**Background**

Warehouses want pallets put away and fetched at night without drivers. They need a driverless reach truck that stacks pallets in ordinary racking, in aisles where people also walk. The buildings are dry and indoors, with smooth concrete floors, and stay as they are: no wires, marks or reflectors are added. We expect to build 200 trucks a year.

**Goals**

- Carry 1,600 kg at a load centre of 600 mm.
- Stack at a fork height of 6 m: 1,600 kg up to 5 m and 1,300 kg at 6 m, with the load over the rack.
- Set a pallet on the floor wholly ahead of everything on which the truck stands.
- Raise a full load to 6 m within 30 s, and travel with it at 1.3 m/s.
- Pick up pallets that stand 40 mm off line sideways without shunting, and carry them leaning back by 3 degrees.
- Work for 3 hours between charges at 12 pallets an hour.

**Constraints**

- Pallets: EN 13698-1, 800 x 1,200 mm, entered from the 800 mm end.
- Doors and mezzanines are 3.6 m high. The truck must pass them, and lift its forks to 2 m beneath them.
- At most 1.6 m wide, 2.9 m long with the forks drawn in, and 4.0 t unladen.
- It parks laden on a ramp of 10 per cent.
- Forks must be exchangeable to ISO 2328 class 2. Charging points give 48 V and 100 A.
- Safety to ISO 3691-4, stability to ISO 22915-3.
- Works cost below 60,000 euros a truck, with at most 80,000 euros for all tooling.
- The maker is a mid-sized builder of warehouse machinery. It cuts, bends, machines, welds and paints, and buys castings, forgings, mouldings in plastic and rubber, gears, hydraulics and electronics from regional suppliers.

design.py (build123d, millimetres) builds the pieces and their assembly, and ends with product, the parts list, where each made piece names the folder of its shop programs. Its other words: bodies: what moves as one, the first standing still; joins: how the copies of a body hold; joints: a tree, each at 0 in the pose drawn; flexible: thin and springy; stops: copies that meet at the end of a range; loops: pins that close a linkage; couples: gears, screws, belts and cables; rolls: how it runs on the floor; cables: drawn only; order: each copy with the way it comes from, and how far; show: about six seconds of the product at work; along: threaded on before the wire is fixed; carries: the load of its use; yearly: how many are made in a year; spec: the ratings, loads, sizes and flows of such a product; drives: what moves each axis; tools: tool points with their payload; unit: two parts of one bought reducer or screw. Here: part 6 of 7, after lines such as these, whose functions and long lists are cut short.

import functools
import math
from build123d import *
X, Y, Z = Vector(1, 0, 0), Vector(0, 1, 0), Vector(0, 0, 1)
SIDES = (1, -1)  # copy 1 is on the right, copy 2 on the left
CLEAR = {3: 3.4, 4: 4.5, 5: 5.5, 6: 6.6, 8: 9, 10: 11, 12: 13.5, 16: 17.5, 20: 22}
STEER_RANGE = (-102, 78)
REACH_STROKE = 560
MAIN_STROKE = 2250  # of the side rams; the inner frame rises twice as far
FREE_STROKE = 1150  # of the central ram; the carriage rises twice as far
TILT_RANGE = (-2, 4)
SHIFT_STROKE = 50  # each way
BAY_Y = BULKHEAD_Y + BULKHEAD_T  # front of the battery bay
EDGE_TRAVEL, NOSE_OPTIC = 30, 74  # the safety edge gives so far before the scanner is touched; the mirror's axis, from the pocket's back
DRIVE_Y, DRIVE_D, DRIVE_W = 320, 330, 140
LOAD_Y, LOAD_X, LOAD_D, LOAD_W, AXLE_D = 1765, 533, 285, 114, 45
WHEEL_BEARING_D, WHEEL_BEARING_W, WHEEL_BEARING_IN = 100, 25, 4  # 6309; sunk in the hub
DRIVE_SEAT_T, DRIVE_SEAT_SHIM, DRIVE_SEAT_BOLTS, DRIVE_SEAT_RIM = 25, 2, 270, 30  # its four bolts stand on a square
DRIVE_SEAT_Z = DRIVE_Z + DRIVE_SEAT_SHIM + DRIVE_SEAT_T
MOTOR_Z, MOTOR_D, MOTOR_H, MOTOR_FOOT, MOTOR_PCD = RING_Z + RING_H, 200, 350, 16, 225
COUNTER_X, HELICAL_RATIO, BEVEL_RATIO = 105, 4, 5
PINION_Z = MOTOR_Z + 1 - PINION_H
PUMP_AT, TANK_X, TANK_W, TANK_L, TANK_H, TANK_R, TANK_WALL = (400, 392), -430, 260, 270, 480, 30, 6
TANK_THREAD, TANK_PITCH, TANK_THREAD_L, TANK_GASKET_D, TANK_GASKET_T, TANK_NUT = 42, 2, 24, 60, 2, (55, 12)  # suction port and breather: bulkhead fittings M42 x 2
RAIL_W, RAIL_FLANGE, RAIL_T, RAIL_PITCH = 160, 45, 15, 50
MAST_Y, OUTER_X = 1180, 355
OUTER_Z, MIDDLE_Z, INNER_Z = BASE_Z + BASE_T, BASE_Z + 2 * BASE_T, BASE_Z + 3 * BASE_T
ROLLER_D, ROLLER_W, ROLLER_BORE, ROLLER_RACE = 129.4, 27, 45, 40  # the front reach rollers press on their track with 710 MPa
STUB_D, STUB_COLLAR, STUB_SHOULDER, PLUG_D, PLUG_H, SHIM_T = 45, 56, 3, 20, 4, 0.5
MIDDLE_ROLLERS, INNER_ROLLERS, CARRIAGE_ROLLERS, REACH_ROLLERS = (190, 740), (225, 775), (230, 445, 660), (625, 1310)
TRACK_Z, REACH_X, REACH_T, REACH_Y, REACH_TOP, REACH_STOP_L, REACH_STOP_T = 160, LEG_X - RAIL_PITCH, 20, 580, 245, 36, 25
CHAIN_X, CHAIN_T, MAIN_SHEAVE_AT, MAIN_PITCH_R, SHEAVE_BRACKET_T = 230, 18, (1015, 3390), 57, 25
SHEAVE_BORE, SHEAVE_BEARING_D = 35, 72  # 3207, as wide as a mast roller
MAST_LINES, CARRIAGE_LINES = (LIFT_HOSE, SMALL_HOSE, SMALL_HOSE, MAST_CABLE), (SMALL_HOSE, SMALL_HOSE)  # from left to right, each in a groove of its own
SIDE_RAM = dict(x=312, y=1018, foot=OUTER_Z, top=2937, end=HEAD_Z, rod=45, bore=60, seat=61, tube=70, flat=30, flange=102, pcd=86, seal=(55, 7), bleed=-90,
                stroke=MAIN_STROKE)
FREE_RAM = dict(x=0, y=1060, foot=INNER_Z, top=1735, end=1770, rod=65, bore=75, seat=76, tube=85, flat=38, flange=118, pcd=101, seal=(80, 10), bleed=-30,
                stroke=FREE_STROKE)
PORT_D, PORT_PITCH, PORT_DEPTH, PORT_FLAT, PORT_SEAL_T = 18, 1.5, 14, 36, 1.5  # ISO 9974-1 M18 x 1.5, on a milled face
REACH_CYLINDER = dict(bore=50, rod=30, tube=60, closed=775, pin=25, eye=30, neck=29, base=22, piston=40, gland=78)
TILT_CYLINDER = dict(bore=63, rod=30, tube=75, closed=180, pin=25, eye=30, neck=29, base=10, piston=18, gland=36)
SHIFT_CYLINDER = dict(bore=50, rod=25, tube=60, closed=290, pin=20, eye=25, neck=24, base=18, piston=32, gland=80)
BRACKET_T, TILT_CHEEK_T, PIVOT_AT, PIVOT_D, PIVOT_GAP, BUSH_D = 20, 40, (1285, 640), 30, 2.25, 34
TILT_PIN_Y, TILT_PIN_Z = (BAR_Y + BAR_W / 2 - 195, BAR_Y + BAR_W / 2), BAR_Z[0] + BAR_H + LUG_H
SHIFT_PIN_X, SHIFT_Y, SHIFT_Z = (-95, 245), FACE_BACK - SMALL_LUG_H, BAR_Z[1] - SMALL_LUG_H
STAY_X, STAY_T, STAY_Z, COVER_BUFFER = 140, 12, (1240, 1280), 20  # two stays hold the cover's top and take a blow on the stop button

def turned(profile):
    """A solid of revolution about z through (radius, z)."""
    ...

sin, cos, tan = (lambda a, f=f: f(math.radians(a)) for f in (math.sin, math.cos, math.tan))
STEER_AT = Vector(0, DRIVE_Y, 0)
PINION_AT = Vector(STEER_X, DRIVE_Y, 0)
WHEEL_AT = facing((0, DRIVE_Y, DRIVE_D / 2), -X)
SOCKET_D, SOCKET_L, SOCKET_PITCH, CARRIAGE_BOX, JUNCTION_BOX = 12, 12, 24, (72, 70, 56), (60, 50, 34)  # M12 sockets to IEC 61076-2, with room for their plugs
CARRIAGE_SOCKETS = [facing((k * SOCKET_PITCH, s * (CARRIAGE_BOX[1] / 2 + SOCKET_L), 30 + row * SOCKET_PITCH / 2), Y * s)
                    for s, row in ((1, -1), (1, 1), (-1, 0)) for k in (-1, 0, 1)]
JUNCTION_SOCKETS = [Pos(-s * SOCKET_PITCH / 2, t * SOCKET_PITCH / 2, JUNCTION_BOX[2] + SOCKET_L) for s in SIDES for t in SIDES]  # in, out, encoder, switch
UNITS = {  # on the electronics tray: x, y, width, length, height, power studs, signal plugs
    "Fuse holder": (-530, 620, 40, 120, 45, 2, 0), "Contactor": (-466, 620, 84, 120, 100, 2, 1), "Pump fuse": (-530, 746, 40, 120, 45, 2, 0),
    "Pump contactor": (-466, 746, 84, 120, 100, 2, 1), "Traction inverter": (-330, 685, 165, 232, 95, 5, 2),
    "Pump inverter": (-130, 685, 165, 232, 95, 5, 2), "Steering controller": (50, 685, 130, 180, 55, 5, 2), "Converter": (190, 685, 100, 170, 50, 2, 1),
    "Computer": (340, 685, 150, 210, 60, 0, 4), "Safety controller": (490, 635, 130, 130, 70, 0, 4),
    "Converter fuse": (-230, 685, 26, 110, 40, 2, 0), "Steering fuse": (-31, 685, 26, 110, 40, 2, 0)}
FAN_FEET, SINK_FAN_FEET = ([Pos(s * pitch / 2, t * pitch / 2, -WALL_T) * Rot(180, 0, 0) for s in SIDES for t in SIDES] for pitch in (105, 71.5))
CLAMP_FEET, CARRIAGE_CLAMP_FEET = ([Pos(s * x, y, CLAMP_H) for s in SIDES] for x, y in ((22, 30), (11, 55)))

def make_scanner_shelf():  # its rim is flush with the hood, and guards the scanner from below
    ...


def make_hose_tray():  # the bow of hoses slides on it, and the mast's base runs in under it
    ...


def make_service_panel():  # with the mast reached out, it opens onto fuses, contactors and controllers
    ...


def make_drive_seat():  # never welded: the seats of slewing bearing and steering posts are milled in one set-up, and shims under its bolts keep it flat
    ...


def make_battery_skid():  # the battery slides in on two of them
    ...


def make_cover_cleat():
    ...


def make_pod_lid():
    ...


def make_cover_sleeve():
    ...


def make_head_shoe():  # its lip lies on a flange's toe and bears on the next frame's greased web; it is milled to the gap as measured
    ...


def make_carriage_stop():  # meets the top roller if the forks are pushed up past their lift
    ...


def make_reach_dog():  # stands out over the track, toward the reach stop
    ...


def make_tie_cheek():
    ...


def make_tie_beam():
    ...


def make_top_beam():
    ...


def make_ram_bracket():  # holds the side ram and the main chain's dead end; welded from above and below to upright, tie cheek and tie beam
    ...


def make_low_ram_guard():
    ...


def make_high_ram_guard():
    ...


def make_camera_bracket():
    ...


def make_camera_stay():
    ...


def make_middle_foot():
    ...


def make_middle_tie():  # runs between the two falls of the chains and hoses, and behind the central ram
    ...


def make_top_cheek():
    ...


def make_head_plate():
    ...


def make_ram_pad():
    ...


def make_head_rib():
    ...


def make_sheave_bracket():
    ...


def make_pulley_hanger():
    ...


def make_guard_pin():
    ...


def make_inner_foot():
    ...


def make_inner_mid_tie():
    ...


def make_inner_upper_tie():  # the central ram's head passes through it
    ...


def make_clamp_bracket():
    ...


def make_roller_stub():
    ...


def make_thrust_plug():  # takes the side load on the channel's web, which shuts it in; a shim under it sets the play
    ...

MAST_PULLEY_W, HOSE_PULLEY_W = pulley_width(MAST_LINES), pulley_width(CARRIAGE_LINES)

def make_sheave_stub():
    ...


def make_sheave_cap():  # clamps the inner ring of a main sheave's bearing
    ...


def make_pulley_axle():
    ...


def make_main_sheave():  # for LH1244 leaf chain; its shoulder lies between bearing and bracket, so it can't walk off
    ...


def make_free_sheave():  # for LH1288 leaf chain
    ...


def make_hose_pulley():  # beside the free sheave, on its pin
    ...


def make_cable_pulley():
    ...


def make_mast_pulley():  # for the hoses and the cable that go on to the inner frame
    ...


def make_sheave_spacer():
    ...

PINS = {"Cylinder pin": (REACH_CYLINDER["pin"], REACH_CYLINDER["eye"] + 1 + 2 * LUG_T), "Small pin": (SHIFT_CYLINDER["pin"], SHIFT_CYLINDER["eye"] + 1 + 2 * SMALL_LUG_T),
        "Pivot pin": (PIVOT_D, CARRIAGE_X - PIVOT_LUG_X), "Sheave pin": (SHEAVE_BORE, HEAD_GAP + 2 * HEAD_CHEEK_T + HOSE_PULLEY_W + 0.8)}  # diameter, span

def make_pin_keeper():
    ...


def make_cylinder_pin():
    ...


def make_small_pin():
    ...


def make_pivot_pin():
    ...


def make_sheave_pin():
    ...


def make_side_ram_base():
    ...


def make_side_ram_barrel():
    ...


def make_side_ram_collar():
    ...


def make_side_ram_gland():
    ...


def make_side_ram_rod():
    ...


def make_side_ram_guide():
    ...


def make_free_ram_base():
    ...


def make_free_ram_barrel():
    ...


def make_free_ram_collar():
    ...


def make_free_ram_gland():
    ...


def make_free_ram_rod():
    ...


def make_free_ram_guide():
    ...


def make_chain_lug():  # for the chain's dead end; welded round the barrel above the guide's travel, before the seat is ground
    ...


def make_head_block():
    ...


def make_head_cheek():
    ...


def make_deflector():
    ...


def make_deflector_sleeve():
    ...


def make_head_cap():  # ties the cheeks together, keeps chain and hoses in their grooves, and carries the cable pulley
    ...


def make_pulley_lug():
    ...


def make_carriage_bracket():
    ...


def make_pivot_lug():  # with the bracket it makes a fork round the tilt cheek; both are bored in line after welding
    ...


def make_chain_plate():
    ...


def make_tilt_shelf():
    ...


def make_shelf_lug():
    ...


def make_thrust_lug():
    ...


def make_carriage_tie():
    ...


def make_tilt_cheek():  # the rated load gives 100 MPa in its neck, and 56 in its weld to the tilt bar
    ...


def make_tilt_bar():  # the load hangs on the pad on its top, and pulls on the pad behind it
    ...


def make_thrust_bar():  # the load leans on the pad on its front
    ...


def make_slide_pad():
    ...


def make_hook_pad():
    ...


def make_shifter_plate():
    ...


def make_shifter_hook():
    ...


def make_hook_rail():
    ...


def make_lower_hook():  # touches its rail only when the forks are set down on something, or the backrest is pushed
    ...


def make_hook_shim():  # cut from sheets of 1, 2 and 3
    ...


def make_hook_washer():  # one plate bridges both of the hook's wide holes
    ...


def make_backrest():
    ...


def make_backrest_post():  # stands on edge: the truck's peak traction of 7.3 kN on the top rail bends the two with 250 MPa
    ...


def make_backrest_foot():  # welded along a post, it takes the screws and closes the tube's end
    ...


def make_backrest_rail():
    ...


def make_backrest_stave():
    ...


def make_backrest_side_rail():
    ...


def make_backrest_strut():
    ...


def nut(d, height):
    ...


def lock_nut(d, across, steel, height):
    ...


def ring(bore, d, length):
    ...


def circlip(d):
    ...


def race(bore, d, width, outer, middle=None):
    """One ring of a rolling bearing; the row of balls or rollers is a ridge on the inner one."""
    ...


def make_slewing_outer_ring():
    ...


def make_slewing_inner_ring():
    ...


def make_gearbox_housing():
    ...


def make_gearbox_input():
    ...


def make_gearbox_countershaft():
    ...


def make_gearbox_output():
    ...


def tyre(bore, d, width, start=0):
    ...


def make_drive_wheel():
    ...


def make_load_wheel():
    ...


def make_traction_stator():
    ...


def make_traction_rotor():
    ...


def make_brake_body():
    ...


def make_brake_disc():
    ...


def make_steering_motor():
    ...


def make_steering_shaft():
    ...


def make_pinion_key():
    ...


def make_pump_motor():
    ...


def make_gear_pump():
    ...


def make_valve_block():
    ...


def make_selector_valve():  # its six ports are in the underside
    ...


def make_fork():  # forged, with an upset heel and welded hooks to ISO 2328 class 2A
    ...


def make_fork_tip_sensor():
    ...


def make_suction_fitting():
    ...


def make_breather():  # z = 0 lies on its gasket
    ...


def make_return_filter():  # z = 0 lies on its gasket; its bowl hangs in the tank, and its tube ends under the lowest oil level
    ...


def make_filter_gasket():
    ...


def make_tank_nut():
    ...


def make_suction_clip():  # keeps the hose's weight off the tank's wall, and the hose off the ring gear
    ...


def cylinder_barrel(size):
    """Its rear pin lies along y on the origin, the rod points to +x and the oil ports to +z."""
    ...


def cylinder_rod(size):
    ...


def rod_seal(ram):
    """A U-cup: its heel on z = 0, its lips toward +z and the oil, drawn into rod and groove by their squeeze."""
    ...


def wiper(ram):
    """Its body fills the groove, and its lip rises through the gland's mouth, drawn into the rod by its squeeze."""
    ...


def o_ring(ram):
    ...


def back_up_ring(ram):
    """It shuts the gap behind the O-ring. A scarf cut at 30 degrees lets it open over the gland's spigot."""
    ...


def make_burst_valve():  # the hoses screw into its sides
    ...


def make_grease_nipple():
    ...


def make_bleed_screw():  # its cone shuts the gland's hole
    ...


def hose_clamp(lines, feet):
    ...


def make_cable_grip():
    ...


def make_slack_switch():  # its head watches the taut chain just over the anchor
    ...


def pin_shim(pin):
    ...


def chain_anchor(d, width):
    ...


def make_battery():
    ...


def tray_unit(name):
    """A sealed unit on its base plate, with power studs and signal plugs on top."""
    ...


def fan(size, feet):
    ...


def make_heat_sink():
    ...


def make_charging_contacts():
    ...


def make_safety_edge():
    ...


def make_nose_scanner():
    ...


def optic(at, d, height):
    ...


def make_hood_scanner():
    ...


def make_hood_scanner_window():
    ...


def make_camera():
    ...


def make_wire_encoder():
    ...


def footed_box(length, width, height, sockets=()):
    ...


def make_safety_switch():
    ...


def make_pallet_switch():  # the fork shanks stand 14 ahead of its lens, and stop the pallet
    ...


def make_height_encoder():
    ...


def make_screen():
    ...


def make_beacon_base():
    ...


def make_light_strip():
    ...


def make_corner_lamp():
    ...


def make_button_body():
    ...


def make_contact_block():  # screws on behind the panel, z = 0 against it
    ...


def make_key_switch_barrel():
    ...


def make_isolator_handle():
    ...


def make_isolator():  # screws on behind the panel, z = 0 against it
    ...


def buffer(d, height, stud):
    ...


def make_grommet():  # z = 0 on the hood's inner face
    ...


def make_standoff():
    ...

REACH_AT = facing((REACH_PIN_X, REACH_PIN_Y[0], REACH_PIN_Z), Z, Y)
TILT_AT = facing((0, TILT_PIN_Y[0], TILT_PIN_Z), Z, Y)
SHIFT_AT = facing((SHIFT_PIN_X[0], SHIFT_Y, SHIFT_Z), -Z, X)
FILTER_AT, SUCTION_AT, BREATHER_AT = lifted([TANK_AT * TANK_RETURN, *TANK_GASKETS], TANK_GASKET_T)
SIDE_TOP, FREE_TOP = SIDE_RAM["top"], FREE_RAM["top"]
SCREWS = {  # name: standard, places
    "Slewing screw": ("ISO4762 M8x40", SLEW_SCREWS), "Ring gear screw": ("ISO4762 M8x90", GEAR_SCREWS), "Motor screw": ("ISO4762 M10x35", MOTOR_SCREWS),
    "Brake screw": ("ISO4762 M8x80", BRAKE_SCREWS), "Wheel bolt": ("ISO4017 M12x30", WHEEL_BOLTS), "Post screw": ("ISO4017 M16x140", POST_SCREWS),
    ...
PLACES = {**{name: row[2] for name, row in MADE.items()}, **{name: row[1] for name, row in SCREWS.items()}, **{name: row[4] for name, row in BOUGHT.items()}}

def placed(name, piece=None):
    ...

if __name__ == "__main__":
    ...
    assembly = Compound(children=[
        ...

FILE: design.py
        *placed("Tie cheek", make_tie_cheek()),  # Tie cheek
        *placed("Tie beam", make_tie_beam()),  # Tie beam
        *placed("Top beam", make_top_beam()),  # Top beam
        *placed("Ram bracket", make_ram_bracket()),  # Ram bracket
        *placed("Low ram guard", make_low_ram_guard()),  # Low ram guard
        *placed("High ram guard", make_high_ram_guard()),  # High ram guard
        *placed("Camera bracket", make_camera_bracket()),  # Camera bracket
        *placed("Middle foot", make_middle_foot()),  # Middle foot
        *placed("Top cheek", make_top_cheek()),  # Top cheek
        *placed("Head plate", make_head_plate()),  # Head plate
        *placed("Ram pad", make_ram_pad()),  # Ram pad
        *placed("Head rib", make_head_rib()),  # Head rib
        *placed("Sheave bracket", make_sheave_bracket()),  # Sheave bracket
        *placed("Inner foot", make_inner_foot()),  # Inner foot
        *placed("Inner mid tie", make_inner_mid_tie()),  # Inner mid tie
        *placed("Inner upper tie", make_inner_upper_tie()),  # Inner upper tie
        *placed("Roller stub", make_roller_stub()),  # Roller stub
        *placed("Thrust plug", make_thrust_plug()),  # Thrust plug
        *placed("Clamp bracket", make_clamp_bracket()),  # Clamp bracket
        *placed("Sheave stub", make_sheave_stub()),  # Sheave stub
        *placed("Sheave cap", make_sheave_cap()),  # Sheave cap
        *placed("Chain lug", make_chain_lug()),  # Chain lug
        *placed("Pulley axle", make_pulley_axle()),  # Pulley axle
        *placed("Mast pulley", make_mast_pulley()),  # Mast pulley
        *placed("Main sheave", make_main_sheave()),  # Main sheave
        *placed("Free sheave", make_free_sheave()),  # Free sheave
        *placed("Hose pulley", make_hose_pulley()),  # Hose pulley
        *placed("Sheave spacer", make_sheave_spacer()),  # Sheave spacer
        *placed("Cylinder pin", make_cylinder_pin()),  # Cylinder pin
        *placed("Small pin", make_small_pin()),  # Small pin
        *placed("Pivot pin", make_pivot_pin()),  # Pivot pin
        *placed("Sheave pin", make_sheave_pin()),  # Sheave pin
        *placed("Pin keeper", make_pin_keeper()),  # Pin keeper
        *placed("Side ram base", make_side_ram_base()),  # Side ram base
        *placed("Side ram barrel", make_side_ram_barrel()),  # Side ram barrel
        *placed("Side ram collar", make_side_ram_collar()),  # Side ram collar
        *placed("Side ram gland", make_side_ram_gland()),  # Side ram gland
        *placed("Side ram rod", make_side_ram_rod()),  # Side ram rod
        *placed("Side ram guide", make_side_ram_guide()),  # Side ram guide
        *placed("Free ram base", make_free_ram_base()),  # Free ram base
        *placed("Free ram barrel", make_free_ram_barrel()),  # Free ram barrel
        *placed("Free ram collar", make_free_ram_collar()),  # Free ram collar
        *placed("Free ram gland", make_free_ram_gland()),  # Free ram gland
        *placed("Free ram rod", make_free_ram_rod()),  # Free ram rod
        *placed("Free ram guide", make_free_ram_guide()),  # Free ram guide
        *placed("Deflector", make_deflector()),  # Deflector
        *placed("Deflector sleeve", make_deflector_sleeve()),  # Deflector sleeve
        *placed("Head block", make_head_block()),  # Head block
        *placed("Head cheek", make_head_cheek()),  # Head cheek
        *placed("Head cap", make_head_cap()),  # Head cap
        *placed("Pulley lug", make_pulley_lug()),  # Pulley lug
        *placed("Carriage bracket", make_carriage_bracket()),  # Carriage bracket
        *placed("Chain plate", make_chain_plate()),  # Chain plate
        *placed("Tilt shelf", make_tilt_shelf()),  # Tilt shelf
        *placed("Carriage tie", make_carriage_tie()),  # Carriage tie
        *placed("Tilt cheek", make_tilt_cheek()),  # Tilt cheek
        *placed("Tilt bar", make_tilt_bar()),  # Tilt bar
        *placed("Thrust bar", make_thrust_bar()),  # Thrust bar
        *placed("Slide pad", make_slide_pad()),  # Slide pad
        *placed("Hook pad", make_hook_pad()),  # Hook pad
        *placed("Backrest foot", make_backrest_foot()),  # Backrest foot
        *placed("Shifter plate", make_shifter_plate()),  # Shifter plate
        *placed("Shifter hook", make_shifter_hook()),  # Shifter hook
        *placed("Pivot lug", make_pivot_lug()),  # Pivot lug
        *placed("Backrest", make_backrest()),  # Backrest
        *placed("Backrest rail", make_backrest_rail()),  # Backrest rail
        *placed("Backrest stave", make_backrest_stave()),  # Backrest stave
        *placed("Backrest side rail", make_backrest_side_rail()),  # Backrest side rail
        *placed("Backrest strut", make_backrest_strut()),  # Backrest strut
        *placed("Middle tie", make_middle_tie()),  # Middle tie
        *placed("Pulley hanger", make_pulley_hanger()),  # Pulley hanger
        *placed("Guard pin", make_guard_pin()),  # Guard pin
        *placed("Carriage stop", make_carriage_stop()),  # Carriage stop
        *placed("Cable pulley", make_cable_pulley()),  # Cable pulley
        *placed("Reach dog", make_reach_dog()),  # Reach dog
        *placed("Hose tray", make_hose_tray()),  # Hose tray
        *placed("Battery skid", make_battery_skid()),  # Battery skid
        *placed("Service panel", make_service_panel()),  # Service panel
        *placed("Pod lid", make_pod_lid()),  # Pod lid
        *placed("Cover sleeve", make_cover_sleeve()),  # Cover sleeve
        *placed("Cover cleat", make_cover_cleat()),  # Cover cleat
        *placed("Drive seat", make_drive_seat()),  # Drive seat
        *placed("Scanner shelf", make_scanner_shelf()),  # Scanner shelf
        *placed("Head shoe", make_head_shoe()),  # Head shoe
        *placed("Shelf lug", make_shelf_lug()),  # Shelf lug
        *placed("Thrust lug", make_thrust_lug()),  # Thrust lug
        *placed("Hook rail", make_hook_rail()),  # Hook rail
        *placed("Lower hook", make_lower_hook()),  # Lower hook
        *placed("Hook shim", make_hook_shim()),  # Hook shim
        *placed("Hook washer", make_hook_washer()),  # Hook washer
        *placed("Backrest post", make_backrest_post()),  # Backrest post
        *placed("Camera stay", make_camera_stay()),  # Camera stay
        *placed("Slewing screw"),  # Slewing screw
        *placed("Ring gear screw"),  # Ring gear screw
        *placed("Motor screw"),  # Motor screw
        *placed("Brake screw"),  # Brake screw
        *placed("Wheel bolt"),  # Wheel bolt
        *placed("Post screw"),  # Post screw
        *placed("Steering screw"),  # Steering screw
        *placed("Pinion screw"),  # Pinion screw
        *placed("Pump screw"),  # Pump screw
        *placed("Flange screw"),  # Flange screw
        *placed("Strap screw"),  # Strap screw
        *placed("Valve screw"),  # Valve screw
        *placed("Ballast bolt"),  # Ballast bolt
        *placed("Battery screw"),  # Battery screw
        *placed("Tray screw"),  # Tray screw
        *placed("Unit screw"),  # Unit screw
        *placed("Board screw"),  # Board screw
        *placed("Sink screw"),  # Sink screw
        *placed("Fan screw"),  # Fan screw
        *placed("Hatch screw"),  # Hatch screw
        *placed("Skid screw"),  # Skid screw
        *placed("Axle screw"),  # Axle screw
        *placed("Cover screw"),  # Cover screw
        *placed("Cleat screw"),  # Cleat screw
        *placed("Lid screw"),  # Lid screw
        *placed("Selector screw"),  # Selector screw
        *placed("Sensor screw"),  # Sensor screw
        *placed("Stop screw"),  # Stop screw
        *placed("Cap screw"),  # Cap screw
        *placed("Panel screw"),  # Panel screw
        *placed("Deck screw"),  # Deck screw
        *placed("Neck screw"),  # Neck screw
        *placed("Light screw"),  # Light screw
        *placed("Screen screw"),  # Screen screw
        *placed("Beacon screw"),  # Beacon screw
        *placed("Edge screw"),  # Edge screw
        *placed("Charger screw"),  # Charger screw
        *placed("Scanner screw"),  # Scanner screw
        *placed("Shelf screw"),  # Shelf screw
        *placed("Seat bolt"),  # Seat bolt
        *placed("Filter screw"),  # Filter screw
        *placed("Camera screw"),  # Camera screw
        *placed("Encoder screw"),  # Encoder screw
        *placed("Deflector screw"),  # Deflector screw
        *placed("Clamp screw"),  # Clamp screw
        *placed("Sheave bolt"),  # Sheave bolt
        *placed("Pulley bolt"),  # Pulley bolt
        *placed("Foot bolt"),  # Foot bolt
        *placed("Guide bolt"),  # Guide bolt
        *placed("Rod bolt"),  # Rod bolt
        *placed("Gland screw"),  # Gland screw
        *placed("Pad screw"),  # Pad screw
        *placed("Backrest screw"),  # Backrest screw
        *placed("Hook bolt"),  # Hook bolt
        *placed("Shoe screw"),  # Shoe screw
        *placed("Switch screw"),  # Switch screw
        *placed("Fork lock screw"),  # Fork lock screw
        *placed("Slewing outer ring", make_slewing_outer_ring()),  # Slewing outer ring
        *placed("Slewing inner ring", make_slewing_inner_ring()),  # Slewing inner ring
        *placed("Gearbox housing", make_gearbox_housing()),  # Gearbox housing
        *placed("Gearbox input", make_gearbox_input()),  # Gearbox input
        *placed("Gearbox countershaft", make_gearbox_countershaft()),  # Gearbox countershaft
        *placed("Gearbox output", make_gearbox_output()),  # Gearbox output
        *placed("Drive wheel", make_drive_wheel()),  # Drive wheel
        *placed("Drive tyre", tyre(270, DRIVE_D, DRIVE_W, -DRIVE_W / 2)),  # Drive tyre
        *placed("Traction stator", make_traction_stator()),  # Traction stator
        *placed("Traction rotor", make_traction_rotor()),  # Traction rotor
        *placed("Brake body", make_brake_body()),  # Brake body
        *placed("Brake disc", make_brake_disc()),  # Brake disc
        *placed("Steering motor", make_steering_motor()),  # Steering motor
        *placed("Steering shaft", make_steering_shaft()),  # Steering shaft
        *placed("Pinion key", make_pinion_key()),  # Pinion key
        *placed("Load wheel", make_load_wheel()),  # Load wheel
        *placed("Load tyre", tyre(230, LOAD_D, LOAD_W)),  # Load tyre
        *placed("Wheel bearing inner", race(AXLE_D, WHEEL_BEARING_D, WHEEL_BEARING_W, False)),  # Wheel bearing inner
        *placed("Wheel bearing outer", race(AXLE_D, WHEEL_BEARING_D, WHEEL_BEARING_W, True)),  # Wheel bearing outer
        *placed("Roller inner", race(ROLLER_BORE, ROLLER_D, ROLLER_W, False, ROLLER_RACE)),  # Roller inner
        *placed("Roller outer", race(ROLLER_BORE, ROLLER_D, ROLLER_W, True, ROLLER_RACE)),  # Roller outer
        *placed("Sheave bearing inner", race(SHEAVE_BORE, SHEAVE_BEARING_D, ROLLER_W, False)),  # Sheave bearing inner
        *placed("Sheave bearing outer", race(SHEAVE_BORE, SHEAVE_BEARING_D, ROLLER_W, True)),  # Sheave bearing outer
        *placed("Pivot bush", ring(PIVOT_D, BUSH_D, TILT_CHEEK_T)),  # Pivot bush
        *placed("Pump motor", make_pump_motor()),  # Pump motor
        *placed("Gear pump", make_gear_pump()),  # Gear pump
        *placed("Valve block", make_valve_block()),  # Valve block
        *placed("Selector valve", make_selector_valve()),  # Selector valve
        *placed("Fork", make_fork()),  # Fork
        *placed("Fork tip sensor", make_fork_tip_sensor()),  # Fork tip sensor
        *placed("Grease nipple", make_grease_nipple()),  # Grease nipple
        *placed("Tank gasket", ring(TANK_THREAD, TANK_GASKET_D, TANK_GASKET_T)),  # Tank gasket
        *placed("Filter gasket", make_filter_gasket()),  # Filter gasket
        *placed("Tank nut", make_tank_nut()),  # Tank nut
        *placed("Return filter", make_return_filter()),  # Return filter
        *placed("Breather", make_breather()),  # Breather
        *placed("Suction fitting", make_suction_fitting()),  # Suction fitting
        *placed("Suction clip", make_suction_clip()),  # Suction clip
        *placed("Seat shim", ring(CLEAR[20], 56, DRIVE_SEAT_SHIM)),  # Seat shim
        *placed("Reach barrel", cylinder_barrel(REACH_CYLINDER)),  # Reach barrel
        *placed("Reach rod", cylinder_rod(REACH_CYLINDER)),  # Reach rod
        *placed("Tilt barrel", cylinder_barrel(TILT_CYLINDER)),  # Tilt barrel
        *placed("Tilt rod", cylinder_rod(TILT_CYLINDER)),  # Tilt rod
        *placed("Shift barrel", cylinder_barrel(SHIFT_CYLINDER)),  # Shift barrel
        *placed("Shift rod", cylinder_rod(SHIFT_CYLINDER)),  # Shift rod
        *placed("Side ram seal", rod_seal(SIDE_RAM)),  # Side ram seal
        *placed("Free ram seal", rod_seal(FREE_RAM)),  # Free ram seal
        *placed("Side ram wiper", wiper(SIDE_RAM)),  # Side ram wiper
        *placed("Free ram wiper", wiper(FREE_RAM)),  # Free ram wiper
        *placed("Side ram O-ring", o_ring(SIDE_RAM)),  # Side ram O-ring
        *placed("Free ram O-ring", o_ring(FREE_RAM)),  # Free ram O-ring
        *placed("Side ram back-up ring", back_up_ring(SIDE_RAM)),  # Side ram back-up ring
        *placed("Free ram back-up ring", back_up_ring(FREE_RAM)),  # Free ram back-up ring
        *placed("Side burst valve", make_burst_valve()),  # Side burst valve
        *placed("Burst valve", make_burst_valve()),  # Burst valve
        *placed("Port seal", ring(PORT_D + 0.7, 26, PORT_SEAL_T)),  # Port seal
        *placed("Bleed screw", make_bleed_screw()),  # Bleed screw
        *placed("Main anchor", chain_anchor(16, 30)),  # Main anchor
        *placed("Free anchor", chain_anchor(20, 58)),  # Free anchor
        *placed("Main anchor nut", nut(16, 14.8)),  # Main anchor nut
        *placed("Free anchor nut", nut(20, 18)),  # Free anchor nut
        *placed("Charger nut", lock_nut(5, 8, 4.7, 6.2)),  # Charger nut
        *placed("Lamp nut", lock_nut(5, 8, 4.7, 6.2)),  # Lamp nut
        *placed("Deflector nut", lock_nut(8, 13, 6.8, 9.2)),  # Deflector nut
        *placed("Shim", ring(PLUG_D + 0.2, 40, SHIM_T)),  # Shim
        *placed("Mast hose clamp", hose_clamp(MAST_LINES, CLAMP_FEET)),  # Mast hose clamp
        *placed("Carriage hose clamp", hose_clamp(CARRIAGE_LINES, CARRIAGE_CLAMP_FEET)),  # Carriage hose clamp
        *placed("Cable grip", make_cable_grip()),  # Cable grip
        *placed("Cylinder shim", pin_shim("Cylinder pin")),  # Cylinder shim
        *placed("Small shim", pin_shim("Small pin")),  # Small shim
        *placed("Pivot shim", pin_shim("Pivot pin")),  # Pivot shim
        *placed("Sheave shim", pin_shim("Sheave pin")),  # Sheave shim
        *placed("Cylinder circlip", circlip(PINS["Cylinder pin"][0])),  # Cylinder circlip
        *placed("Small circlip", circlip(PINS["Small pin"][0])),  # Small circlip
        *placed("Pivot circlip", circlip(PINS["Pivot pin"][0])),  # Pivot circlip
        *placed("Sheave circlip", circlip(PINS["Sheave pin"][0])),  # Sheave circlip

        *placed("Buffer", buffer(30, REACH_Y - BAY_Y, 8)),  # Buffer
        *placed("Grommet", make_grommet()),  # Grommet
        *placed("Cover buffer", buffer(COVER_BUFFER, COVER_BUFFER, 6)),  # Cover buffer
        *placed("Battery", make_battery()),  # Battery
        *placed("Fuse holder", tray_unit("Fuse holder")),  # Fuse holder
        *placed("Converter fuse", tray_unit("Converter fuse")),  # Converter fuse
        *placed("Steering fuse", tray_unit("Steering fuse")),  # Steering fuse
        *placed("Pump fuse", tray_unit("Pump fuse")),  # Pump fuse
        *placed("Contactor", tray_unit("Contactor")),  # Contactor
        *placed("Pump contactor", tray_unit("Pump contactor")),  # Pump contactor
        *placed("Isolator", make_isolator()),  # Isolator
        *placed("Isolator handle", make_isolator_handle()),  # Isolator handle
        *placed("Traction inverter", tray_unit("Traction inverter")),  # Traction inverter
        *placed("Pump inverter", tray_unit("Pump inverter")),  # Pump inverter
        *placed("Steering controller", tray_unit("Steering controller")),  # Steering controller
        *placed("Converter", tray_unit("Converter")),  # Converter
        *placed("Computer", tray_unit("Computer")),  # Computer
        *placed("Safety controller", tray_unit("Safety controller")),  # Safety controller
        *placed("Standoff", make_standoff()),  # Standoff
        *placed("Fan", fan(120, FAN_FEET)),  # Fan
        *placed("Sink fan", fan(80, SINK_FAN_FEET)),  # Sink fan
        *placed("Heat sink", make_heat_sink()),  # Heat sink
        *placed("Steering sensor", footed_box(60, 40, 60)),  # Steering sensor
        *placed("Pallet switch", make_pallet_switch()),  # Pallet switch
        *placed("Slack switch", make_slack_switch()),  # Slack switch
        *placed("Charging contacts", make_charging_contacts()),  # Charging contacts
        *placed("Safety edge", make_safety_edge()),  # Safety edge
        *placed("Nose scanner", make_nose_scanner()),  # Nose scanner
        *placed("Nose scanner window", optic((0, 24, NOSE_OPTIC), 84, 48)),  # Nose scanner window
        *placed("Hood scanner", make_hood_scanner()),  # Hood scanner
        *placed("Hood scanner window", make_hood_scanner_window()),  # Hood scanner window
        *placed("Camera", make_camera()),  # Camera
        *placed("Wire encoder", make_wire_encoder()),  # Wire encoder
        *placed("Height encoder", make_height_encoder()),  # Height encoder
        *placed("Carriage box", footed_box(*CARRIAGE_BOX, CARRIAGE_SOCKETS)),  # Carriage box
        *placed("Junction box", footed_box(*JUNCTION_BOX, JUNCTION_SOCKETS)),  # Junction box
        *placed("Safety switch", make_safety_switch()),  # Safety switch
        *placed("Screen", make_screen()),  # Screen
        *placed("Insert", turned([(2.5, 0), (3, 0), (3, -6), (2.5, -6)])),  # Insert
        *placed("Beacon base", make_beacon_base()),  # Beacon base
        *placed("Beacon lens", turned([(0, 10), (30, 10), (27, 16), (33, 16), (31, 76, 10), (0, 76)])),  # Beacon lens
        *placed("Light strip", make_light_strip()),  # Light strip
        *placed("Corner lamp", make_corner_lamp()),  # Corner lamp
        *placed("Stop button", make_button_body()),  # Stop button
        *placed("Stop button head", turned([(0, 11), (9, 11), (9, 20), (20, 20), (20, 39, 9), (0, 39)])),  # Stop button head
        *placed("Stop contacts", make_contact_block()),  # Stop contacts
        *placed("Push button", make_button_body()),  # Push button
        *placed("Push button cap", turned([(0, 11), (11.2, 11), (11.2, 20, 2), (0, 20)])),  # Push button cap
        *placed("Push contacts", make_contact_block()),  # Push contacts
        *placed("Key switch", make_button_body()),  # Key switch
        *placed("Key switch barrel", make_key_switch_barrel()),  # Key switch barrel
        *placed("Key contacts", make_contact_block()),  # Key contacts
    ])

# ======== The product


def copies(*names):
    """A piece's name stands for all its copies; (name, 1, 2) for those numbered."""
    groups = [(name, *range(1, len(PLACES[name]) + 1)) if isinstance(name, str) else name for name in names]
    return [f"{name}-{k}" for name, *numbers in groups for k in numbers]


def joined(how, first, *others):
    """Each copy of the first with its own share of the others' copies, or with the only one."""
    mine = copies(first)
    return [[a, b, how] for other in others for n in [max(len(mine), len(copies(other)))]
            for a, b in ((mine[k * len(mine) // n], copies(other)[k * len(copies(other)) // n]) for k in range(n))]


def xyz(vector):
    return [round(v, 3) for v in vector]


def place_of(copy):
    name, number = copy.rsplit("-", 1)
    return PLACES[name][int(number) - 1]


REACH_SET, MIDDLE_SET, INNER_SET, CARRIAGE_SET = range(1, 5), range(5, 9), range(9, 13), range(13, 19)  # the rollers of each frame
POD_SET, CLEAT_SET, TANK_SET = range(1, 11), range(11, 15), range(15, 21)  # the inserts
RAM_PIECES = ("base", "barrel", "collar", "gland", "seal", "wiper", "O-ring", "back-up ring")


def axles(numbers):
    return [(name, *numbers) for name in ("Roller stub", "Roller inner", "Shim", "Thrust plug")]


def anchors(kind, *numbers):
    return [(f"{kind} anchor", *numbers), (f"{kind} anchor nut", *(2 * k - n for k in numbers for n in (1, 0)))]


def pins(kind, *numbers):
    return [(f"{kind} {name}", *numbers) for name in ("pin", "shim", "circlip")]


BODIES = {
    "frame": copies("Bulkhead"),
    "drive unit": copies("Slewing inner ring", "Ring gear", "Ring gear screw", "Gearbox housing", "Traction stator", "Motor screw", "Brake body", "Brake screw"),
    "drive wheel": copies("Gearbox output", "Drive wheel", "Drive tyre", "Wheel bolt"),
    "countershaft": copies("Gearbox countershaft"),
    "rotor": copies("Traction rotor", "Gearbox input", "Brake disc"),
    "pinion": copies("Steering shaft", "Pinion key", "Steering pinion", ("End washer", 1), "Pinion screw"),
    "right wheel": copies(("Load wheel", 1), ("Load tyre", 1), ("Wheel bearing outer", 1, 2)),
    "left wheel": copies(("Load wheel", 2), ("Load tyre", 2), ("Wheel bearing outer", 3, 4)),
    "mast": copies("Mast base", "Reach side", "Reach dog", "Mast gusset", "Outer upright", "Tie cheek", "Tie beam", "Ram bracket", "Low ram guard", "High ram guard",
                   "Camera bracket", "Camera stay", ("Cylinder lug", 3, 4), *pins("Cylinder", 2), ("Pin keeper", 2), *axles(REACH_SET), *(f"Side ram {p}" for p in RAM_PIECES),
                   ("Gland screw", *range(1, 13)), ("Foot bolt", 1, 2), "Side burst valve", ("Port seal", 1, 2), ("Bleed screw", 1, 2), *anchors("Main", 1, 3),
                   ("Slack switch", 1, 2), ("Camera", 1), ("Camera screw", 1, 2), "Height encoder", ("Encoder screw", 5, 6), ("Clamp bracket", 1, 3, 4),
                   ("Mast hose clamp", 1, 3, 4), ("Clamp screw", 1, 2, 5, 6, 7, 8), ("Head shoe", 1, 2, 3, 4), ("Shoe screw", *range(1, 9)), ("Safety switch", 2),
                   ("Switch screw", 3, 4)),
    "middle frame": copies("Middle upright", "Middle foot", "Middle tie", "Top cheek", "Top beam", "Head plate", "Ram pad", "Head rib", "Sheave bracket",
                           *axles(MIDDLE_SET), "Sheave stub", "Sheave cap", "Sheave bolt", "Pulley hanger", "Guard pin", "Pulley axle", ("End washer", 2), "Pulley bolt",
                           ("Sheave bearing inner", 1, 2), "Side ram rod", "Side ram guide", ("Guide bolt", 1, 2), ("Rod bolt", 1, 2), ("Head shoe", 5, 6, 7, 8),
                           ("Shoe screw", *range(9, 17))),
    "inner frame": copies("Inner upright", "Inner foot", "Inner mid tie", "Inner upper tie", *axles(INNER_SET), *(f"Free ram {p}" for p in RAM_PIECES),
                          ("Gland screw", *range(13, 19)), ("Foot bolt", 3), "Burst valve", ("Port seal", 3), ("Bleed screw", 3), "Chain lug", *anchors("Main", 2, 4),
                          *anchors("Free", 1), ("Wire encoder", 2), ("Encoder screw", 3, 4, 9, 10), ("Clamp bracket", 2, 6), ("Mast hose clamp", 2),
                          "Junction box", ("Safety switch", 3), ("Switch screw", 5, 6),
                          ("Carriage hose clamp", 1), ("Clamp screw", 3, 4, 11, 12), ("Cable grip", 1), "Carriage stop", ("Stop screw", 3, 4, 5, 6)),
    "ram head": copies("Free ram rod", "Free ram guide", ("Guide bolt", 3), ("Rod bolt", 3), "Head block", "Head cheek", "Head cap", "Pulley lug", *pins("Sheave", 1),
                       "Sheave spacer", ("Sheave bearing inner", 3, 4), *pins("Small", 3), ("Pin keeper", 7, 10), "Deflector sleeve", "Deflector screw",
                       "Deflector nut"),
    "carriage": copies("Carriage bracket", "Chain plate", "Tilt shelf", "Carriage tie", "Pivot lug", "Shelf lug", *axles(CARRIAGE_SET), *anchors("Free", 2),
                       "Pivot pin", "Pivot shim", "Pivot circlip", *pins("Cylinder", 3), ("Pin keeper", 3, 8, 9), ("Carriage hose clamp", 2), ("Clamp screw", 13, 14),
                       "Carriage box", ("Encoder screw", 7, 8), "Selector valve", "Selector screw", ("Cable grip", 2), ("Slack switch", 3)),
    **{f"{cylinder} {half}".lower(): copies(f"{cylinder} {half}") for cylinder in ("Reach", "Tilt", "Shift") for half in ("barrel", "rod")},
    "tilt frame": copies("Tilt cheek", "Tilt bar", "Thrust bar", "Pivot bush", "Slide pad", "Hook pad", "Pad screw", "Thrust lug", "Hook rail", *pins("Cylinder", 4),
                         ("Shift lug", 1, 2), *pins("Small", 1), ("Pin keeper", 4, 5), ("Grease nipple", 1)),
    "forks": copies("Shifter plate", "Shifter hook", ("Shift lug", 3, 4), *pins("Small", 2), "Fork", "Fork tip sensor", "Fork lock screw", "Backrest", "Backrest rail",
                    "Backrest stave", "Backrest side rail", "Backrest strut", "Backrest post", "Backrest foot", "Backrest screw", ("Camera", 2), ("Camera screw", 3, 4),
                    "Lower hook", "Hook shim", "Hook washer", "Hook bolt", ("Pin keeper", 6), ("Grease nipple", 2, 3), "Pallet switch", ("Sensor screw", 3, 4)),
    "right sheave": copies(("Main sheave", 1), ("Sheave bearing outer", 1)),
    "left sheave": copies(("Main sheave", 2), ("Sheave bearing outer", 2)),
    "free sheave": copies("Free sheave", ("Sheave bearing outer", 3, 4)),
    "mast pulley": copies("Mast pulley"),
    "hose pulley": copies("Hose pulley"),
    "cable pulley": copies("Cable pulley"),
    "rear deflector": copies(("Deflector", 1)),
    "front deflector": copies(("Deflector", 2)),
    **{f"roller {k + 1}": [copy] for k, copy in enumerate(copies("Roller outer"))}}

WELDS = [
    ("Bulkhead", "Drive web", "Drive plate", "Leg side", "Leg plate", "Battery floor", ("Tray ledge", 1), "Deck pad", "Pump shelf", "Shelf gusset", "Tank stop",
     "Cover stay", "Hose tray"), ("Hose tray", ("Clamp bracket", 5)), ("Battery floor", "Battery stop"),
    ("Skirt", "Scanner pocket", "Leg side", "Drive web"), ("Drive plate", "Drive web", "Front post", "Light post"), ("Pump shelf", "Shelf gusset"),
    ("Leg plate", "Leg cap", "Leg sole", "Hood", "Reach track", "Battery floor"), ("Leg side", "Leg cap", "Leg sole", "Leg flare", "Battery floor"),
    ("Leg cap", "Leg flare", "Hood"), ("Hood cheek", "Hood", "Scanner bracket", "Scanner shelf"), ("Scanner bracket", "Scanner shelf"),
    ("Cylinder shelf", ("Drive web", 1), ("Cylinder lug", 1, 2)),
    ("Rear wall", "Battery floor", "Rear post", ("Tray ledge", 2)), ("Neck cap", "Neck", "Neck spacer"),
    ("Mast base", "Reach side", "Outer upright", "Mast gusset", ("Cylinder lug", 3, 4), ("Clamp bracket", 4)), ("Reach side", "Reach dog", ("Roller stub", *REACH_SET)),
    ("Outer upright", "Mast gusset", ("Tie cheek", 1, 2), ("Tie cheek", 3, 4), "Ram bracket", "Low ram guard", "High ram guard"),
    (("Tie beam", 1), ("Tie cheek", 1, 2), "Camera bracket", "Camera stay"), ("Camera bracket", "Camera stay"),
    (("Tie beam", 2), ("Tie cheek", 3, 4), ("Clamp bracket", 3)),
    (("Tie beam", 3), "Mast gusset", ("Clamp bracket", 1)),
    ("Ram bracket", ("Tie cheek", 1, 2), ("Tie beam", 1)), ("Middle upright", "Middle foot", "Ram pad", "Head rib", "Sheave bracket", ("Roller stub", *MIDDLE_SET)),
    ("Head plate", "Ram pad", "Head rib", "Top cheek"), ("Top beam", "Top cheek", "Sheave bracket", "Pulley hanger"),
    ("Sheave bracket", "Sheave stub", ("Guard pin", 1, 2)), ("Pulley hanger", "Pulley axle", ("Guard pin", 3)), ("Middle upright", ("Middle tie", 1), ("Middle tie", 2)),
    ("Inner upright", "Inner foot", "Inner mid tie", ("Inner upper tie", 1), ("Inner upper tie", 2), ("Roller stub", *INNER_SET)),
    ("Side ram barrel", "Side ram base", "Side ram collar"), ("Free ram barrel", "Free ram base", "Free ram collar", "Chain lug"),
    ("Head cheek", "Head block", "Head cap"), ("Head cap", "Pulley lug"),
    ("Carriage bracket", "Chain plate", "Tilt shelf", "Carriage tie", ("Roller stub", *CARRIAGE_SET)), ("Tilt shelf", "Shelf lug"),
    ("Carriage tie", "Pivot lug"), ("Backrest strut", "Backrest rail"), ("Backrest post", "Backrest foot", "Backrest side rail", ("Backrest rail", 1), ("Backrest rail", 2)),
    ("Tilt cheek", "Tilt bar", "Thrust bar"), ("Thrust bar", "Thrust lug", "Hook rail"), ("Tilt bar", ("Shift lug", 1, 2)),
    ("Shifter plate", "Shifter hook", ("Shift lug", 3, 4)), ("Backrest", "Backrest post", "Backrest foot", "Backrest side rail", "Backrest stave"),
    (("Backrest rail", 1), "Backrest stave"),
    (("Pin keeper", 1, 2), ("Cylinder lug", 1, 4)), (("Pin keeper", 3), ("Shelf lug", 1)), (("Pin keeper", 4), ("Thrust lug", 1)),
    (("Pin keeper", 5, 6), ("Shift lug", 2, 3)), (("Pin keeper", 7), ("Pulley lug", 1)),
    (("Pin keeper", 8, 9), "Carriage bracket"), (("Pin keeper", 10), ("Head cheek", 1)), ("Inner upright", ("Clamp bracket", 6, 2))]
PRESSED = [("Thrust plug", "Roller stub"), ("Load wheel", "Wheel bearing outer"), ("Main sheave", ("Sheave bearing outer", 1, 2)),
           ("Free sheave", ("Sheave bearing outer", 3, 4)), ("Tilt cheek", "Pivot bush"),
           ("Pod", ("Insert", *POD_SET)), ("Cover cleat", ("Insert", *CLEAT_SET)), ("Oil tank", ("Insert", *TANK_SET)),  # melted in with a hot tip
           ("Side ram gland", "Side ram seal"), ("Free ram gland", "Free ram seal")]  # folded into their grooves by hand
GLUED = [("Front cover", "Cover cleat")]  # with acrylic adhesive
CLIPPED = [(pin, pin.replace("pin", "circlip")) for pin in PINS]


def hinge(name, parent, body, at, axis, **more):
    return {"name": name, "type": "hinge", "on": parent, "moves": body, "at": xyz(at), "axis": xyz(axis), **more}


def slide(name, parent, body, at, axis, low, high):
    return {**hinge(name, parent, body, at, axis), "type": "slide", "range": [low, high]}


def idler(body, parent):
    return hinge(body, parent, body, place_of(BODIES[body][0]).position, X)


TILT_TRAVEL = [round((PIVOT_AT[1] - TILT_PIN_Z) * sin(a), 1) for a in TILT_RANGE]
JOINTS = [
    hinge("steer", "frame", "drive unit", STEER_AT + Z * DRIVE_SEAT_Z, Z, range=list(STEER_RANGE)),
    hinge("drive", "drive unit", "drive wheel", WHEEL_AT.position, X),
    hinge("countershaft", "drive unit", "countershaft", STEER_AT + (COUNTER_X, 0, 370), Z),
    hinge("rotor", "drive unit", "rotor", STEER_AT + Z * MOTOR_Z, Z),
    hinge("pinion", "frame", "pinion", PINION_AT + Z * PINION_Z, Z),
    idler("right wheel", "frame"), idler("left wheel", "frame"),
    slide("reach", "frame", "mast", (0, MAST_Y, TRACK_Z), Y, 0, REACH_STROKE),
    hinge("reach barrel", "frame", "reach barrel", REACH_AT.position, X, range=[-1, 1]),
    slide("reach rod", "reach barrel", "reach rod", REACH_AT.position, Y, 0, REACH_STROKE),
    slide("main lift", "mast", "middle frame", (0, MAST_Y, MIDDLE_Z), Z, 0, MAIN_STROKE),
    slide("inner lift", "middle frame", "inner frame", (0, MAST_Y, INNER_Z), Z, 0, MAIN_STROKE),
    slide("free lift", "inner frame", "ram head", (0, FREE_RAM["y"], FREE_TOP), Z, 0, FREE_STROKE),
    slide("carriage lift", "inner frame", "carriage", (0, MAST_Y, CARRIAGE_ROLLERS[1]), Z, 0, 2 * FREE_STROKE),
    # the controller tilts only with the forks off the floor
    hinge("tilt", "carriage", "tilt frame", (0, *PIVOT_AT), X, range=list(TILT_RANGE), after={"free lift": 50}),
    hinge("tilt barrel", "carriage", "tilt barrel", TILT_AT.position, X, range=[-2, 2]),
    slide("tilt rod", "tilt barrel", "tilt rod", TILT_AT.position, Y, *TILT_TRAVEL),
    slide("side shift", "tilt frame", "forks", (0, SHIFT_Y, SHIFT_Z), X, -SHIFT_STROKE, SHIFT_STROKE),
    hinge("shift barrel", "tilt frame", "shift barrel", SHIFT_AT.position, Y, range=[-1, 1]),
    slide("shift rod", "shift barrel", "shift rod", SHIFT_AT.position, X, -SHIFT_STROKE, SHIFT_STROKE),
    *(idler(body, "middle frame") for body in ("right sheave", "left sheave", "mast pulley")),
    *(idler(body, "ram head") for body in ("free sheave", "hose pulley", "cable pulley", "rear deflector", "front deflector")),
    *(idler(f"roller {k}", body) for body, numbers in (("mast", REACH_SET), ("middle frame", MIDDLE_SET), ("inner frame", INNER_SET), ("carriage", CARRIAGE_SET))
      for k in numbers)]
STOPS = [("reach", 0, "Reach side-1", "Buffer-1"), ("reach", REACH_STROKE, "Reach rod-1", "Reach barrel-1"),
         ("main lift", 0, "Middle foot-1", "Mast base-1"), ("main lift", MAIN_STROKE, "Side ram guide-1", "Side ram gland-1"),
         ("free lift", 0, "Head block-1", "Free ram gland-1"), ("free lift", FREE_STROKE, "Free ram guide-1", "Free ram gland-1"),
         ("side shift", -SHIFT_STROKE, "Shift rod-1", "Shift barrel-1"), ("side shift", SHIFT_STROKE, "Shift rod-1", "Shift barrel-1")]


# ---- Order of assembly

def put(way, travel, *names):
    """One step. A name that begins with @ is a group that was built aside."""
    return [{"put": [c for n in names for c in ([n] if n[0] == "@" else copies(n))], "from": xyz(way), "travel": travel}]


def then(steps, *moves):
    """Steps whose way out goes on round a corner."""
    *before, last = steps
    return [*before, {"put": last["put"], "path": [xyz(Vector(last["from"]) * last["travel"]), *map(xyz, moves)]}]


def first(*names):
    return [{"put": copies(*names)}]


def paired(way, travel, name, *numbers):
    """The right-hand copies from way, the left-hand ones from its mirror image."""
    mine = copies((name, *numbers) if numbers else name)
    halves = mine[:len(mine) // 2], mine[len(mine) // 2:]
    return [{"put": half, "from": xyz((s * way.X, way.Y, way.Z)), "travel": travel} for s, half in zip(SIDES, halves)]


def axial(travel, name, *numbers, along_with=None):
    """Each copy along its own axis; copies that point the same way share a step."""
    steps = {}
    for copy in copies((name, *numbers) if numbers else name):
        way = xyz(Plane(place_of(copy)).z_dir * math.copysign(1, travel))
        steps.setdefault(str([v + 0 for v in way]), {"put": [], "from": way, "travel": abs(travel)})["put"] += [copy,
            *([copy.replace(name, along_with)] if along_with else [])]
    return list(steps.values())


def screwed(name, *numbers):
    return axial(int(SCREWS[name][0].split("x")[1]) + 2, name, *numbers)


def aside(name, way, travel, *steps):
    """Builds a group and puts it in."""
    return [{"group": name, "steps": sum(steps, [])}, *put(way, travel, "@" + name)]


def rollers(numbers):
    return [*axial(RAIL_T + 5, "Roller stub", *numbers), *axial(ROLLER_W + 5, "Roller inner", *numbers, along_with="Roller outer"), *axial(5, "Shim", *numbers),
            *axial(20, "Thrust plug", *numbers)]


def pinned(pin, number, *moves, between=()):
    """The pin, what goes on its end, its shim and its circlip."""
    steps = axial(PINS[pin][1] + 22, pin, number), *between, *(axial(-10, pin.replace("pin", name), number) for name in ("shim", "circlip"))
    return [step for part in steps for step in (then(part, *moves) if moves else part)]


def ram(kind, k, bolt):
    """A lift ram: the welded barrel, the rod with its guide, the gland with its seals, and the valve in its port."""
    piece = lambda name: (f"{kind} ram {name}", k)
    valve = [*axial(10, "Port seal", bolt), *axial(18, "Side burst valve" if kind == "Side" else "Burst valve", k)]
    return aside(f"{kind} ram {bolt}".lower(), Z, 3000, first(piece("barrel")), put(-Z, 20, piece("base")), put(Z, 60, "Chain lug") * (kind == "Free"),
                 put(Z, 30, piece("collar")), aside(f"plunger {bolt}", Z, 2400, first(piece("rod")), put(-Z, 10, piece("guide")), screwed("Guide bolt", bolt)),
                 aside(f"gland {bolt}", Z, 200, first(piece("gland")), put(-Z, 80, piece("seal")), put(Z, 20, piece("wiper")), put(-Z, 50, piece("back-up ring")),
                       put(-Z, 50, piece("O-ring")), axial(20, "Bleed screw", bolt)),
                 screwed("Gland screw", *range(6 * bolt - 5, 6 * bolt + 1))) + screwed("Foot bolt", bolt) + valve


def anchor(kind, k):
    """A chain anchor with its upper nut, then the nut that carries it."""
    name = f"{kind} anchor"
    return aside(f"{name} {k}".lower(), Z, 80, first((name, k)), put(-Z, 100, (f"{name} nut", 2 * k - 1))) + put(-Z, 55, (f"{name} nut", 2 * k))


def load_wheel(k, way):
    bearing = lambda n: (("Wheel bearing inner", n), ("Wheel bearing outer", n))
    return aside(f"load wheel {k}", -Z, 400, first(("Load wheel", k), ("Load tyre", k)), put(-way, 40, *bearing(2 * k - 1)), put(way, 40, *bearing(2 * k)),
                 put(-way, 20, ("Inner spacer", k)), put(way, 20, ("Outer spacer", k)))


def sheave(k, way):
    return aside(f"sheave {k}", way, 45, first(("Main sheave", k)), put(way, 40, ("Sheave bearing inner", k), ("Sheave bearing outer", k)))


def tank_nut(k, travel):
    """It goes into the tank through the filter's hole, and from inside onto its fitting."""
    free = (place_of(f"Tank nut-{k}") * Pos(0, 0, travel + TANK_NUT[1] / 2)).position
    return then(axial(travel, "Tank nut", k), Vector(FILTER_AT.position.X - free.X, FILTER_AT.position.Y - free.Y), Z * TANK_H)


def buttons(kind, cap, *numbers):
    return [*axial(25, f"{kind} button", *numbers, along_with=f"{kind} button {cap}"), *axial(-20, f"{kind} contacts", *numbers)]


CHASSIS = [
    first("Bulkhead"), put(-Y, 50, "Drive web"), put(X, 50, "Cylinder shelf"), put(Z, 50, ("Cylinder lug", 1, 2)), axial(50, "Pin keeper", 1),
    put(-Y, 550, "Drive plate"), put(Y, 50, "Leg plate"), put(Y, 1400, "Reach track"), put(-Z, 50, "Leg sole"), paired(X, 50, "Leg side"), put(Z, 320, "Hood"),
    put(Z, 240, "Leg flare"), put(Z, 100, "Leg cap"), paired(X, 50, "Hood cheek"), put(-Z, 170, "Scanner bracket"), put(Y, 150, "Scanner shelf"),
    aside("nose", -Y, 300, first("Skirt"), put(Y, 300, "Scanner pocket")), put(Y, 300, "Battery floor"), put(Y, 300, ("Tray ledge", 1)),
    aside("rear wall", Y, 100, first("Rear wall"), put(-Y, 50, "Rear post", ("Tray ledge", 2))), paired(X, 50, "Front post"), put(-Y, 300, "Shelf gusset"),
    put(-Y, 300, "Pump shelf", "Tank stop"), put(Z, 50, "Deck pad"), put(-Y, 50, "Light post", "Cover stay"), put(X, 100, "Battery stop"),
    aside("hose tray", Y, 400, first("Hose tray"), put(Z, 20, ("Clamp bracket", 5))), put(-Z, 400, "Ballast"), screwed("Ballast bolt")]
RUNNING_GEAR = [
    then(axial(20, "Grommet"), -Z * 200), load_wheel(1, X), load_wheel(2, -X), paired(X, 220, "Load axle"), paired(X, 20, "Axle cap"), screwed("Cap screw"),
    screwed("Axle screw"), put(Z, 10, "Seat shim"), then(put(Z, 420, "Drive seat"), -Y * 600), screwed("Seat bolt"), then(put(Z, 420, "Suction clip"), -Y * 600),
    put(Z, 500, "Slewing outer ring", "Slewing inner ring"), axial(500, "Slewing screw"),
    aside("gearbox", -Z, 450, first("Gearbox housing", "Gearbox input", "Gearbox countershaft", "Gearbox output"), put(-X, 100, "Drive wheel", "Drive tyre"),
          screwed("Wheel bolt")),
    put(Z, 500, "Ring gear"), screwed("Ring gear screw"), then(put(Z, 130, "Traction stator", "Traction rotor"), -Y * 100, Z * 900), screwed("Motor screw"),
    put(Z, 50, "Brake body", "Brake disc"), screwed("Brake screw"), put(Z, 50, "Steering post"),
    aside("steering drive", Z, 120, first("Steering motor", "Steering shaft"), put(-Z, 130, "Steering plate"), screwed("Steering screw"), put(X, 20, "Pinion key"),
          put(-Z, 70, "Steering pinion"), put(-Z, 10, ("End washer", 1)), screwed("Pinion screw")), axial(450, "Post screw"),
    put(Z, 80, "Steering sensor"), screwed("Sensor screw", 1, 2)]
TANK = [
    first("Oil tank"), axial(10, "Insert", *TANK_SET), axial(10, "Tank gasket"), axial(120, "Suction fitting"), axial(30, "Breather"), tank_nut(1, 146), tank_nut(2, 30),
    put(Z, 10, "Filter gasket"), put(Z, 400, "Return filter"), screwed("Filter screw")]
POWER = [
    put(Y, 900, "Reach barrel", "Reach rod"), pinned("Cylinder pin", 1, Y * 130, -Z * 200),
    aside("pump", Z, 150, first("Pump motor"), put(-Z, 20, "Gear pump"), screwed("Flange screw")), axial(450, "Pump screw"),
    then(aside("tank", -Y, 85, *TANK), -X * 38, -Y * 500),
    put(Z, 150, "Tank strap"), screwed("Strap screw"), then(put(Z, 30, "Valve block"), -Y * 550), screwed("Valve screw"), put(Y, 30, "Buffer"), put(Y, 20, ("Wire encoder", 1)),
    screwed("Encoder screw", 1, 2), axial(20, "Safety switch", 1), screwed("Switch screw", 1, 2),
    put(X, 20, ("Mast hose clamp", 5)), screwed("Clamp screw", 9, 10), put(-X, 1250, "Battery skid"), screwed("Skid screw"),
    put(-X, 1300, "Battery"), *(then(screwed("Battery screw", k, k + 1), X * 150 * s) for k, s in zip((1, 3), SIDES)),
    then(put(-Y, 60, "Sink fan"), -X * 600), screwed("Fan screw", *range(5, 13)),
    aside("tray", X, 1250, first("Tray"), put(Z, 20, *UNITS), screwed("Unit screw"), put(Z, 10, "Standoff"), put(Z, 10, "Lamp board"), screwed("Board screw"),
          put(-Z, 20, "Heat sink"), screwed("Sink screw")),
    screwed("Tray screw"),
    aside("service panel", Y, 60, first("Service panel"), put(-Y, 20, "Fan"), screwed("Fan screw", 1, 2, 3, 4)), screwed("Hatch screw")]
TILT_FRAME = [
    first("Tilt bar"), put(-Y, 50, "Tilt cheek"), put(Y, 50, "Thrust bar"), put(-Y, 80, "Thrust lug"), paired(X, 50, "Hook rail"), put(Y, 80, ("Shift lug", 1, 2)),
    put(Y, 80, ("Pin keeper", 4)), axial(50, "Pin keeper", 5), paired(X, 45, "Pivot bush"), axial(20, "Slide pad"), put(X, 450, "Hook pad"),
    screwed("Pad screw"), put(X, 400, "Shift barrel", "Shift rod"), pinned("Small pin", 1),
    aside("shifter", X, 650, first("Shifter plate"), put(-Y, 50, "Shifter hook", ("Shift lug", 3, 4)), put(-Y, 100, ("Pin keeper", 6)), put(Z, 20, ("Camera", 2)),
          screwed("Camera screw", 3, 4), put(Y, 20, "Pallet switch"), screwed("Sensor screw", 3, 4)), pinned("Small pin", 2), axial(10, "Grease nipple"),
    put(-Z, 60, "Hook shim"), put(-Z, 80, "Lower hook"), axial(10, "Hook washer"), screwed("Hook bolt"),
    *(put(X * s, 250, ("Fork", k), ("Fork tip sensor", k)) for k, s in zip((1, 2), SIDES)), screwed("Fork lock screw")]
CARRIAGE = [
    first(("Carriage bracket", 1)), put(-X, 50, "Tilt shelf", "Chain plate", "Carriage tie"), put(-X, 50, ("Carriage bracket", 2)), put(Y, 150, "Pivot lug"),
    put(-Y, 100, "Shelf lug"), put(-Y, 100, ("Pin keeper", 3)), axial(20, "Pin keeper", 8, 9), rollers(CARRIAGE_SET),
    anchor("Free", 2), put(Z, 20, ("Carriage hose clamp", 2)), screwed("Clamp screw", 13, 14), put(Y, 20, "Carriage box"), screwed("Encoder screw", 7, 8),
    put(Y, 130, "Selector valve"), screwed("Selector screw"), axial(15, "Cable grip", 2), axial(15, "Slack switch", 3),
    put(Y, 150, "Tilt barrel", "Tilt rod"), pinned("Cylinder pin", 3),
    aside("tilt frame", Y, 200, *TILT_FRAME), pinned("Cylinder pin", 4), put(Z, 110, ("Pivot shim", 3, 4, 5, 6)), pinned("Pivot pin", 1), pinned("Pivot pin", 2),
    aside("backrest", Z, 200, first("Backrest"), put(-Y, 80, "Backrest post"), put(-Z, 30, "Backrest foot"), put(-Y, 80, "Backrest rail"),
          put(-Y, 80, "Backrest side rail"), put(-Y, 30, "Backrest stave"), put(-Y, 30, "Backrest strut")), screwed("Backrest screw")]
INNER_FRAME = [
    first("Inner foot"), put(Z, 50, "Inner upright"), put(-Y, 50, "Inner mid tie", "Inner upper tie", ("Clamp bracket", 2, 6)), rollers(INNER_SET), ram("Free", 1, 3),
    anchor("Main", 2), anchor("Main", 4), anchor("Free", 1), put(Z, 20, ("Wire encoder", 2)), screwed("Encoder screw", 3, 4),
    put(-Z, 20, "Junction box"), screwed("Encoder screw", 9, 10), axial(20, "Safety switch", 3), screwed("Switch screw", 5, 6),
    put(-Y, 80, ("Mast hose clamp", 2), ("Carriage hose clamp", 1)), screwed("Clamp screw", 3, 4, 11, 12), axial(15, "Cable grip", 1),
    aside("carriage", Z, 3400, *CARRIAGE), axial(40, "Carriage stop"), screwed("Stop screw", 3, 4, 5, 6),
    aside("ram head", Z, 50, first("Head block"), paired(X, 20, "Head cheek"), put(Z, 20, "Head cap"), put(Z, 20, "Pulley lug"), axial(20, "Pin keeper", 7, 10)),
    screwed("Rod bolt", 3), aside("free sheave", -Y, 180, first("Free sheave"),
                                  *(put(way, 40, ("Sheave bearing inner", k), ("Sheave bearing outer", k)) for k, way in ((3, -X), (4, X))),
                                  paired(-X, 10, "Sheave spacer")),
    pinned("Sheave pin", 1, between=[put(-X, 45, "Hose pulley")]), put(Z, 160, "Cable pulley"), pinned("Small pin", 3),
    *(aside(f"deflector {k}", -Y * s, 32, first(("Deflector sleeve", k)), put(X, 80, ("Deflector", k))) for k, s in zip((1, 2), SIDES)), screwed("Deflector screw"),
    axial(16, "Deflector nut")]
MIDDLE_FRAME = [
    first("Middle foot"), put(Z, 50, "Middle upright"), put(-Y, 50, "Middle tie"), paired(X, 50, "Ram pad"), paired(X, 50, "Head rib"), paired(X, 50, "Head plate"),
    put(-Y, 50, "Sheave bracket"), put(-Y, 150, "Top beam"), paired(X, 50, "Top cheek"), axial(SHEAVE_BRACKET_T + 5, "Sheave stub"),
    axial(30, "Guard pin", 1, 2), put(X, 50, "Pulley hanger"), axial(15, "Pulley axle"), axial(15, "Guard pin", 3), rollers(MIDDLE_SET)]
MAST = [
    first("Mast base"), paired(X, 50, "Reach side"), put(Z, 50, "Reach dog", "Outer upright", ("Cylinder lug", 3, 4)), axial(20, "Pin keeper", 2),
    put(Z, 900, "Mast gusset"), put(-Y, 150, "Ram bracket"), put(-Y, 50, "Low ram guard", "High ram guard"),
    put(-Y, 150, "Tie beam"), paired(X, 50, "Tie cheek", 1, 3, 2, 4), put(Z, 20, "Camera bracket", ("Clamp bracket", 1, 3, 4)), put(-Y, 120, "Camera stay"),
    rollers(REACH_SET), ram("Side", 1, 1),
    ram("Side", 2, 2), anchor("Main", 1), anchor("Main", 3), axial(20, "Mast hose clamp", 1, 3, 4), screwed("Clamp screw", 1, 2, 5, 6, 7, 8),
    axial(15, "Slack switch", 1, 2), put(Z, 60, "Height encoder"), put(Z, 20, ("Camera", 1)), screwed("Encoder screw", 5, 6), screwed("Camera screw", 1, 2),
    axial(20, "Safety switch", 2), screwed("Switch screw", 3, 4),
    aside("middle frame", Z, 3000, *MIDDLE_FRAME), screwed("Rod bolt", 1, 2), aside("inner frame", Z, 3500, *INNER_FRAME),
    axial(20, "Head shoe", 1, 3, 5, 6, 7, 8), *(then(axial(20, "Head shoe", k), X * 100 * s) for k, s in zip((2, 4), SIDES)), screwed("Shoe screw"),
    sheave(1, -X), sheave(2, X),
    axial(20, "Sheave cap"), *(then(axial(55, "Sheave bolt", k), Z * 150) for k in (1, 2)), axial(MAST_PULLEY_W, "Mast pulley"), axial(15, "End washer", 2),
    then(axial(40, "Pulley bolt"), -Y * 300)]
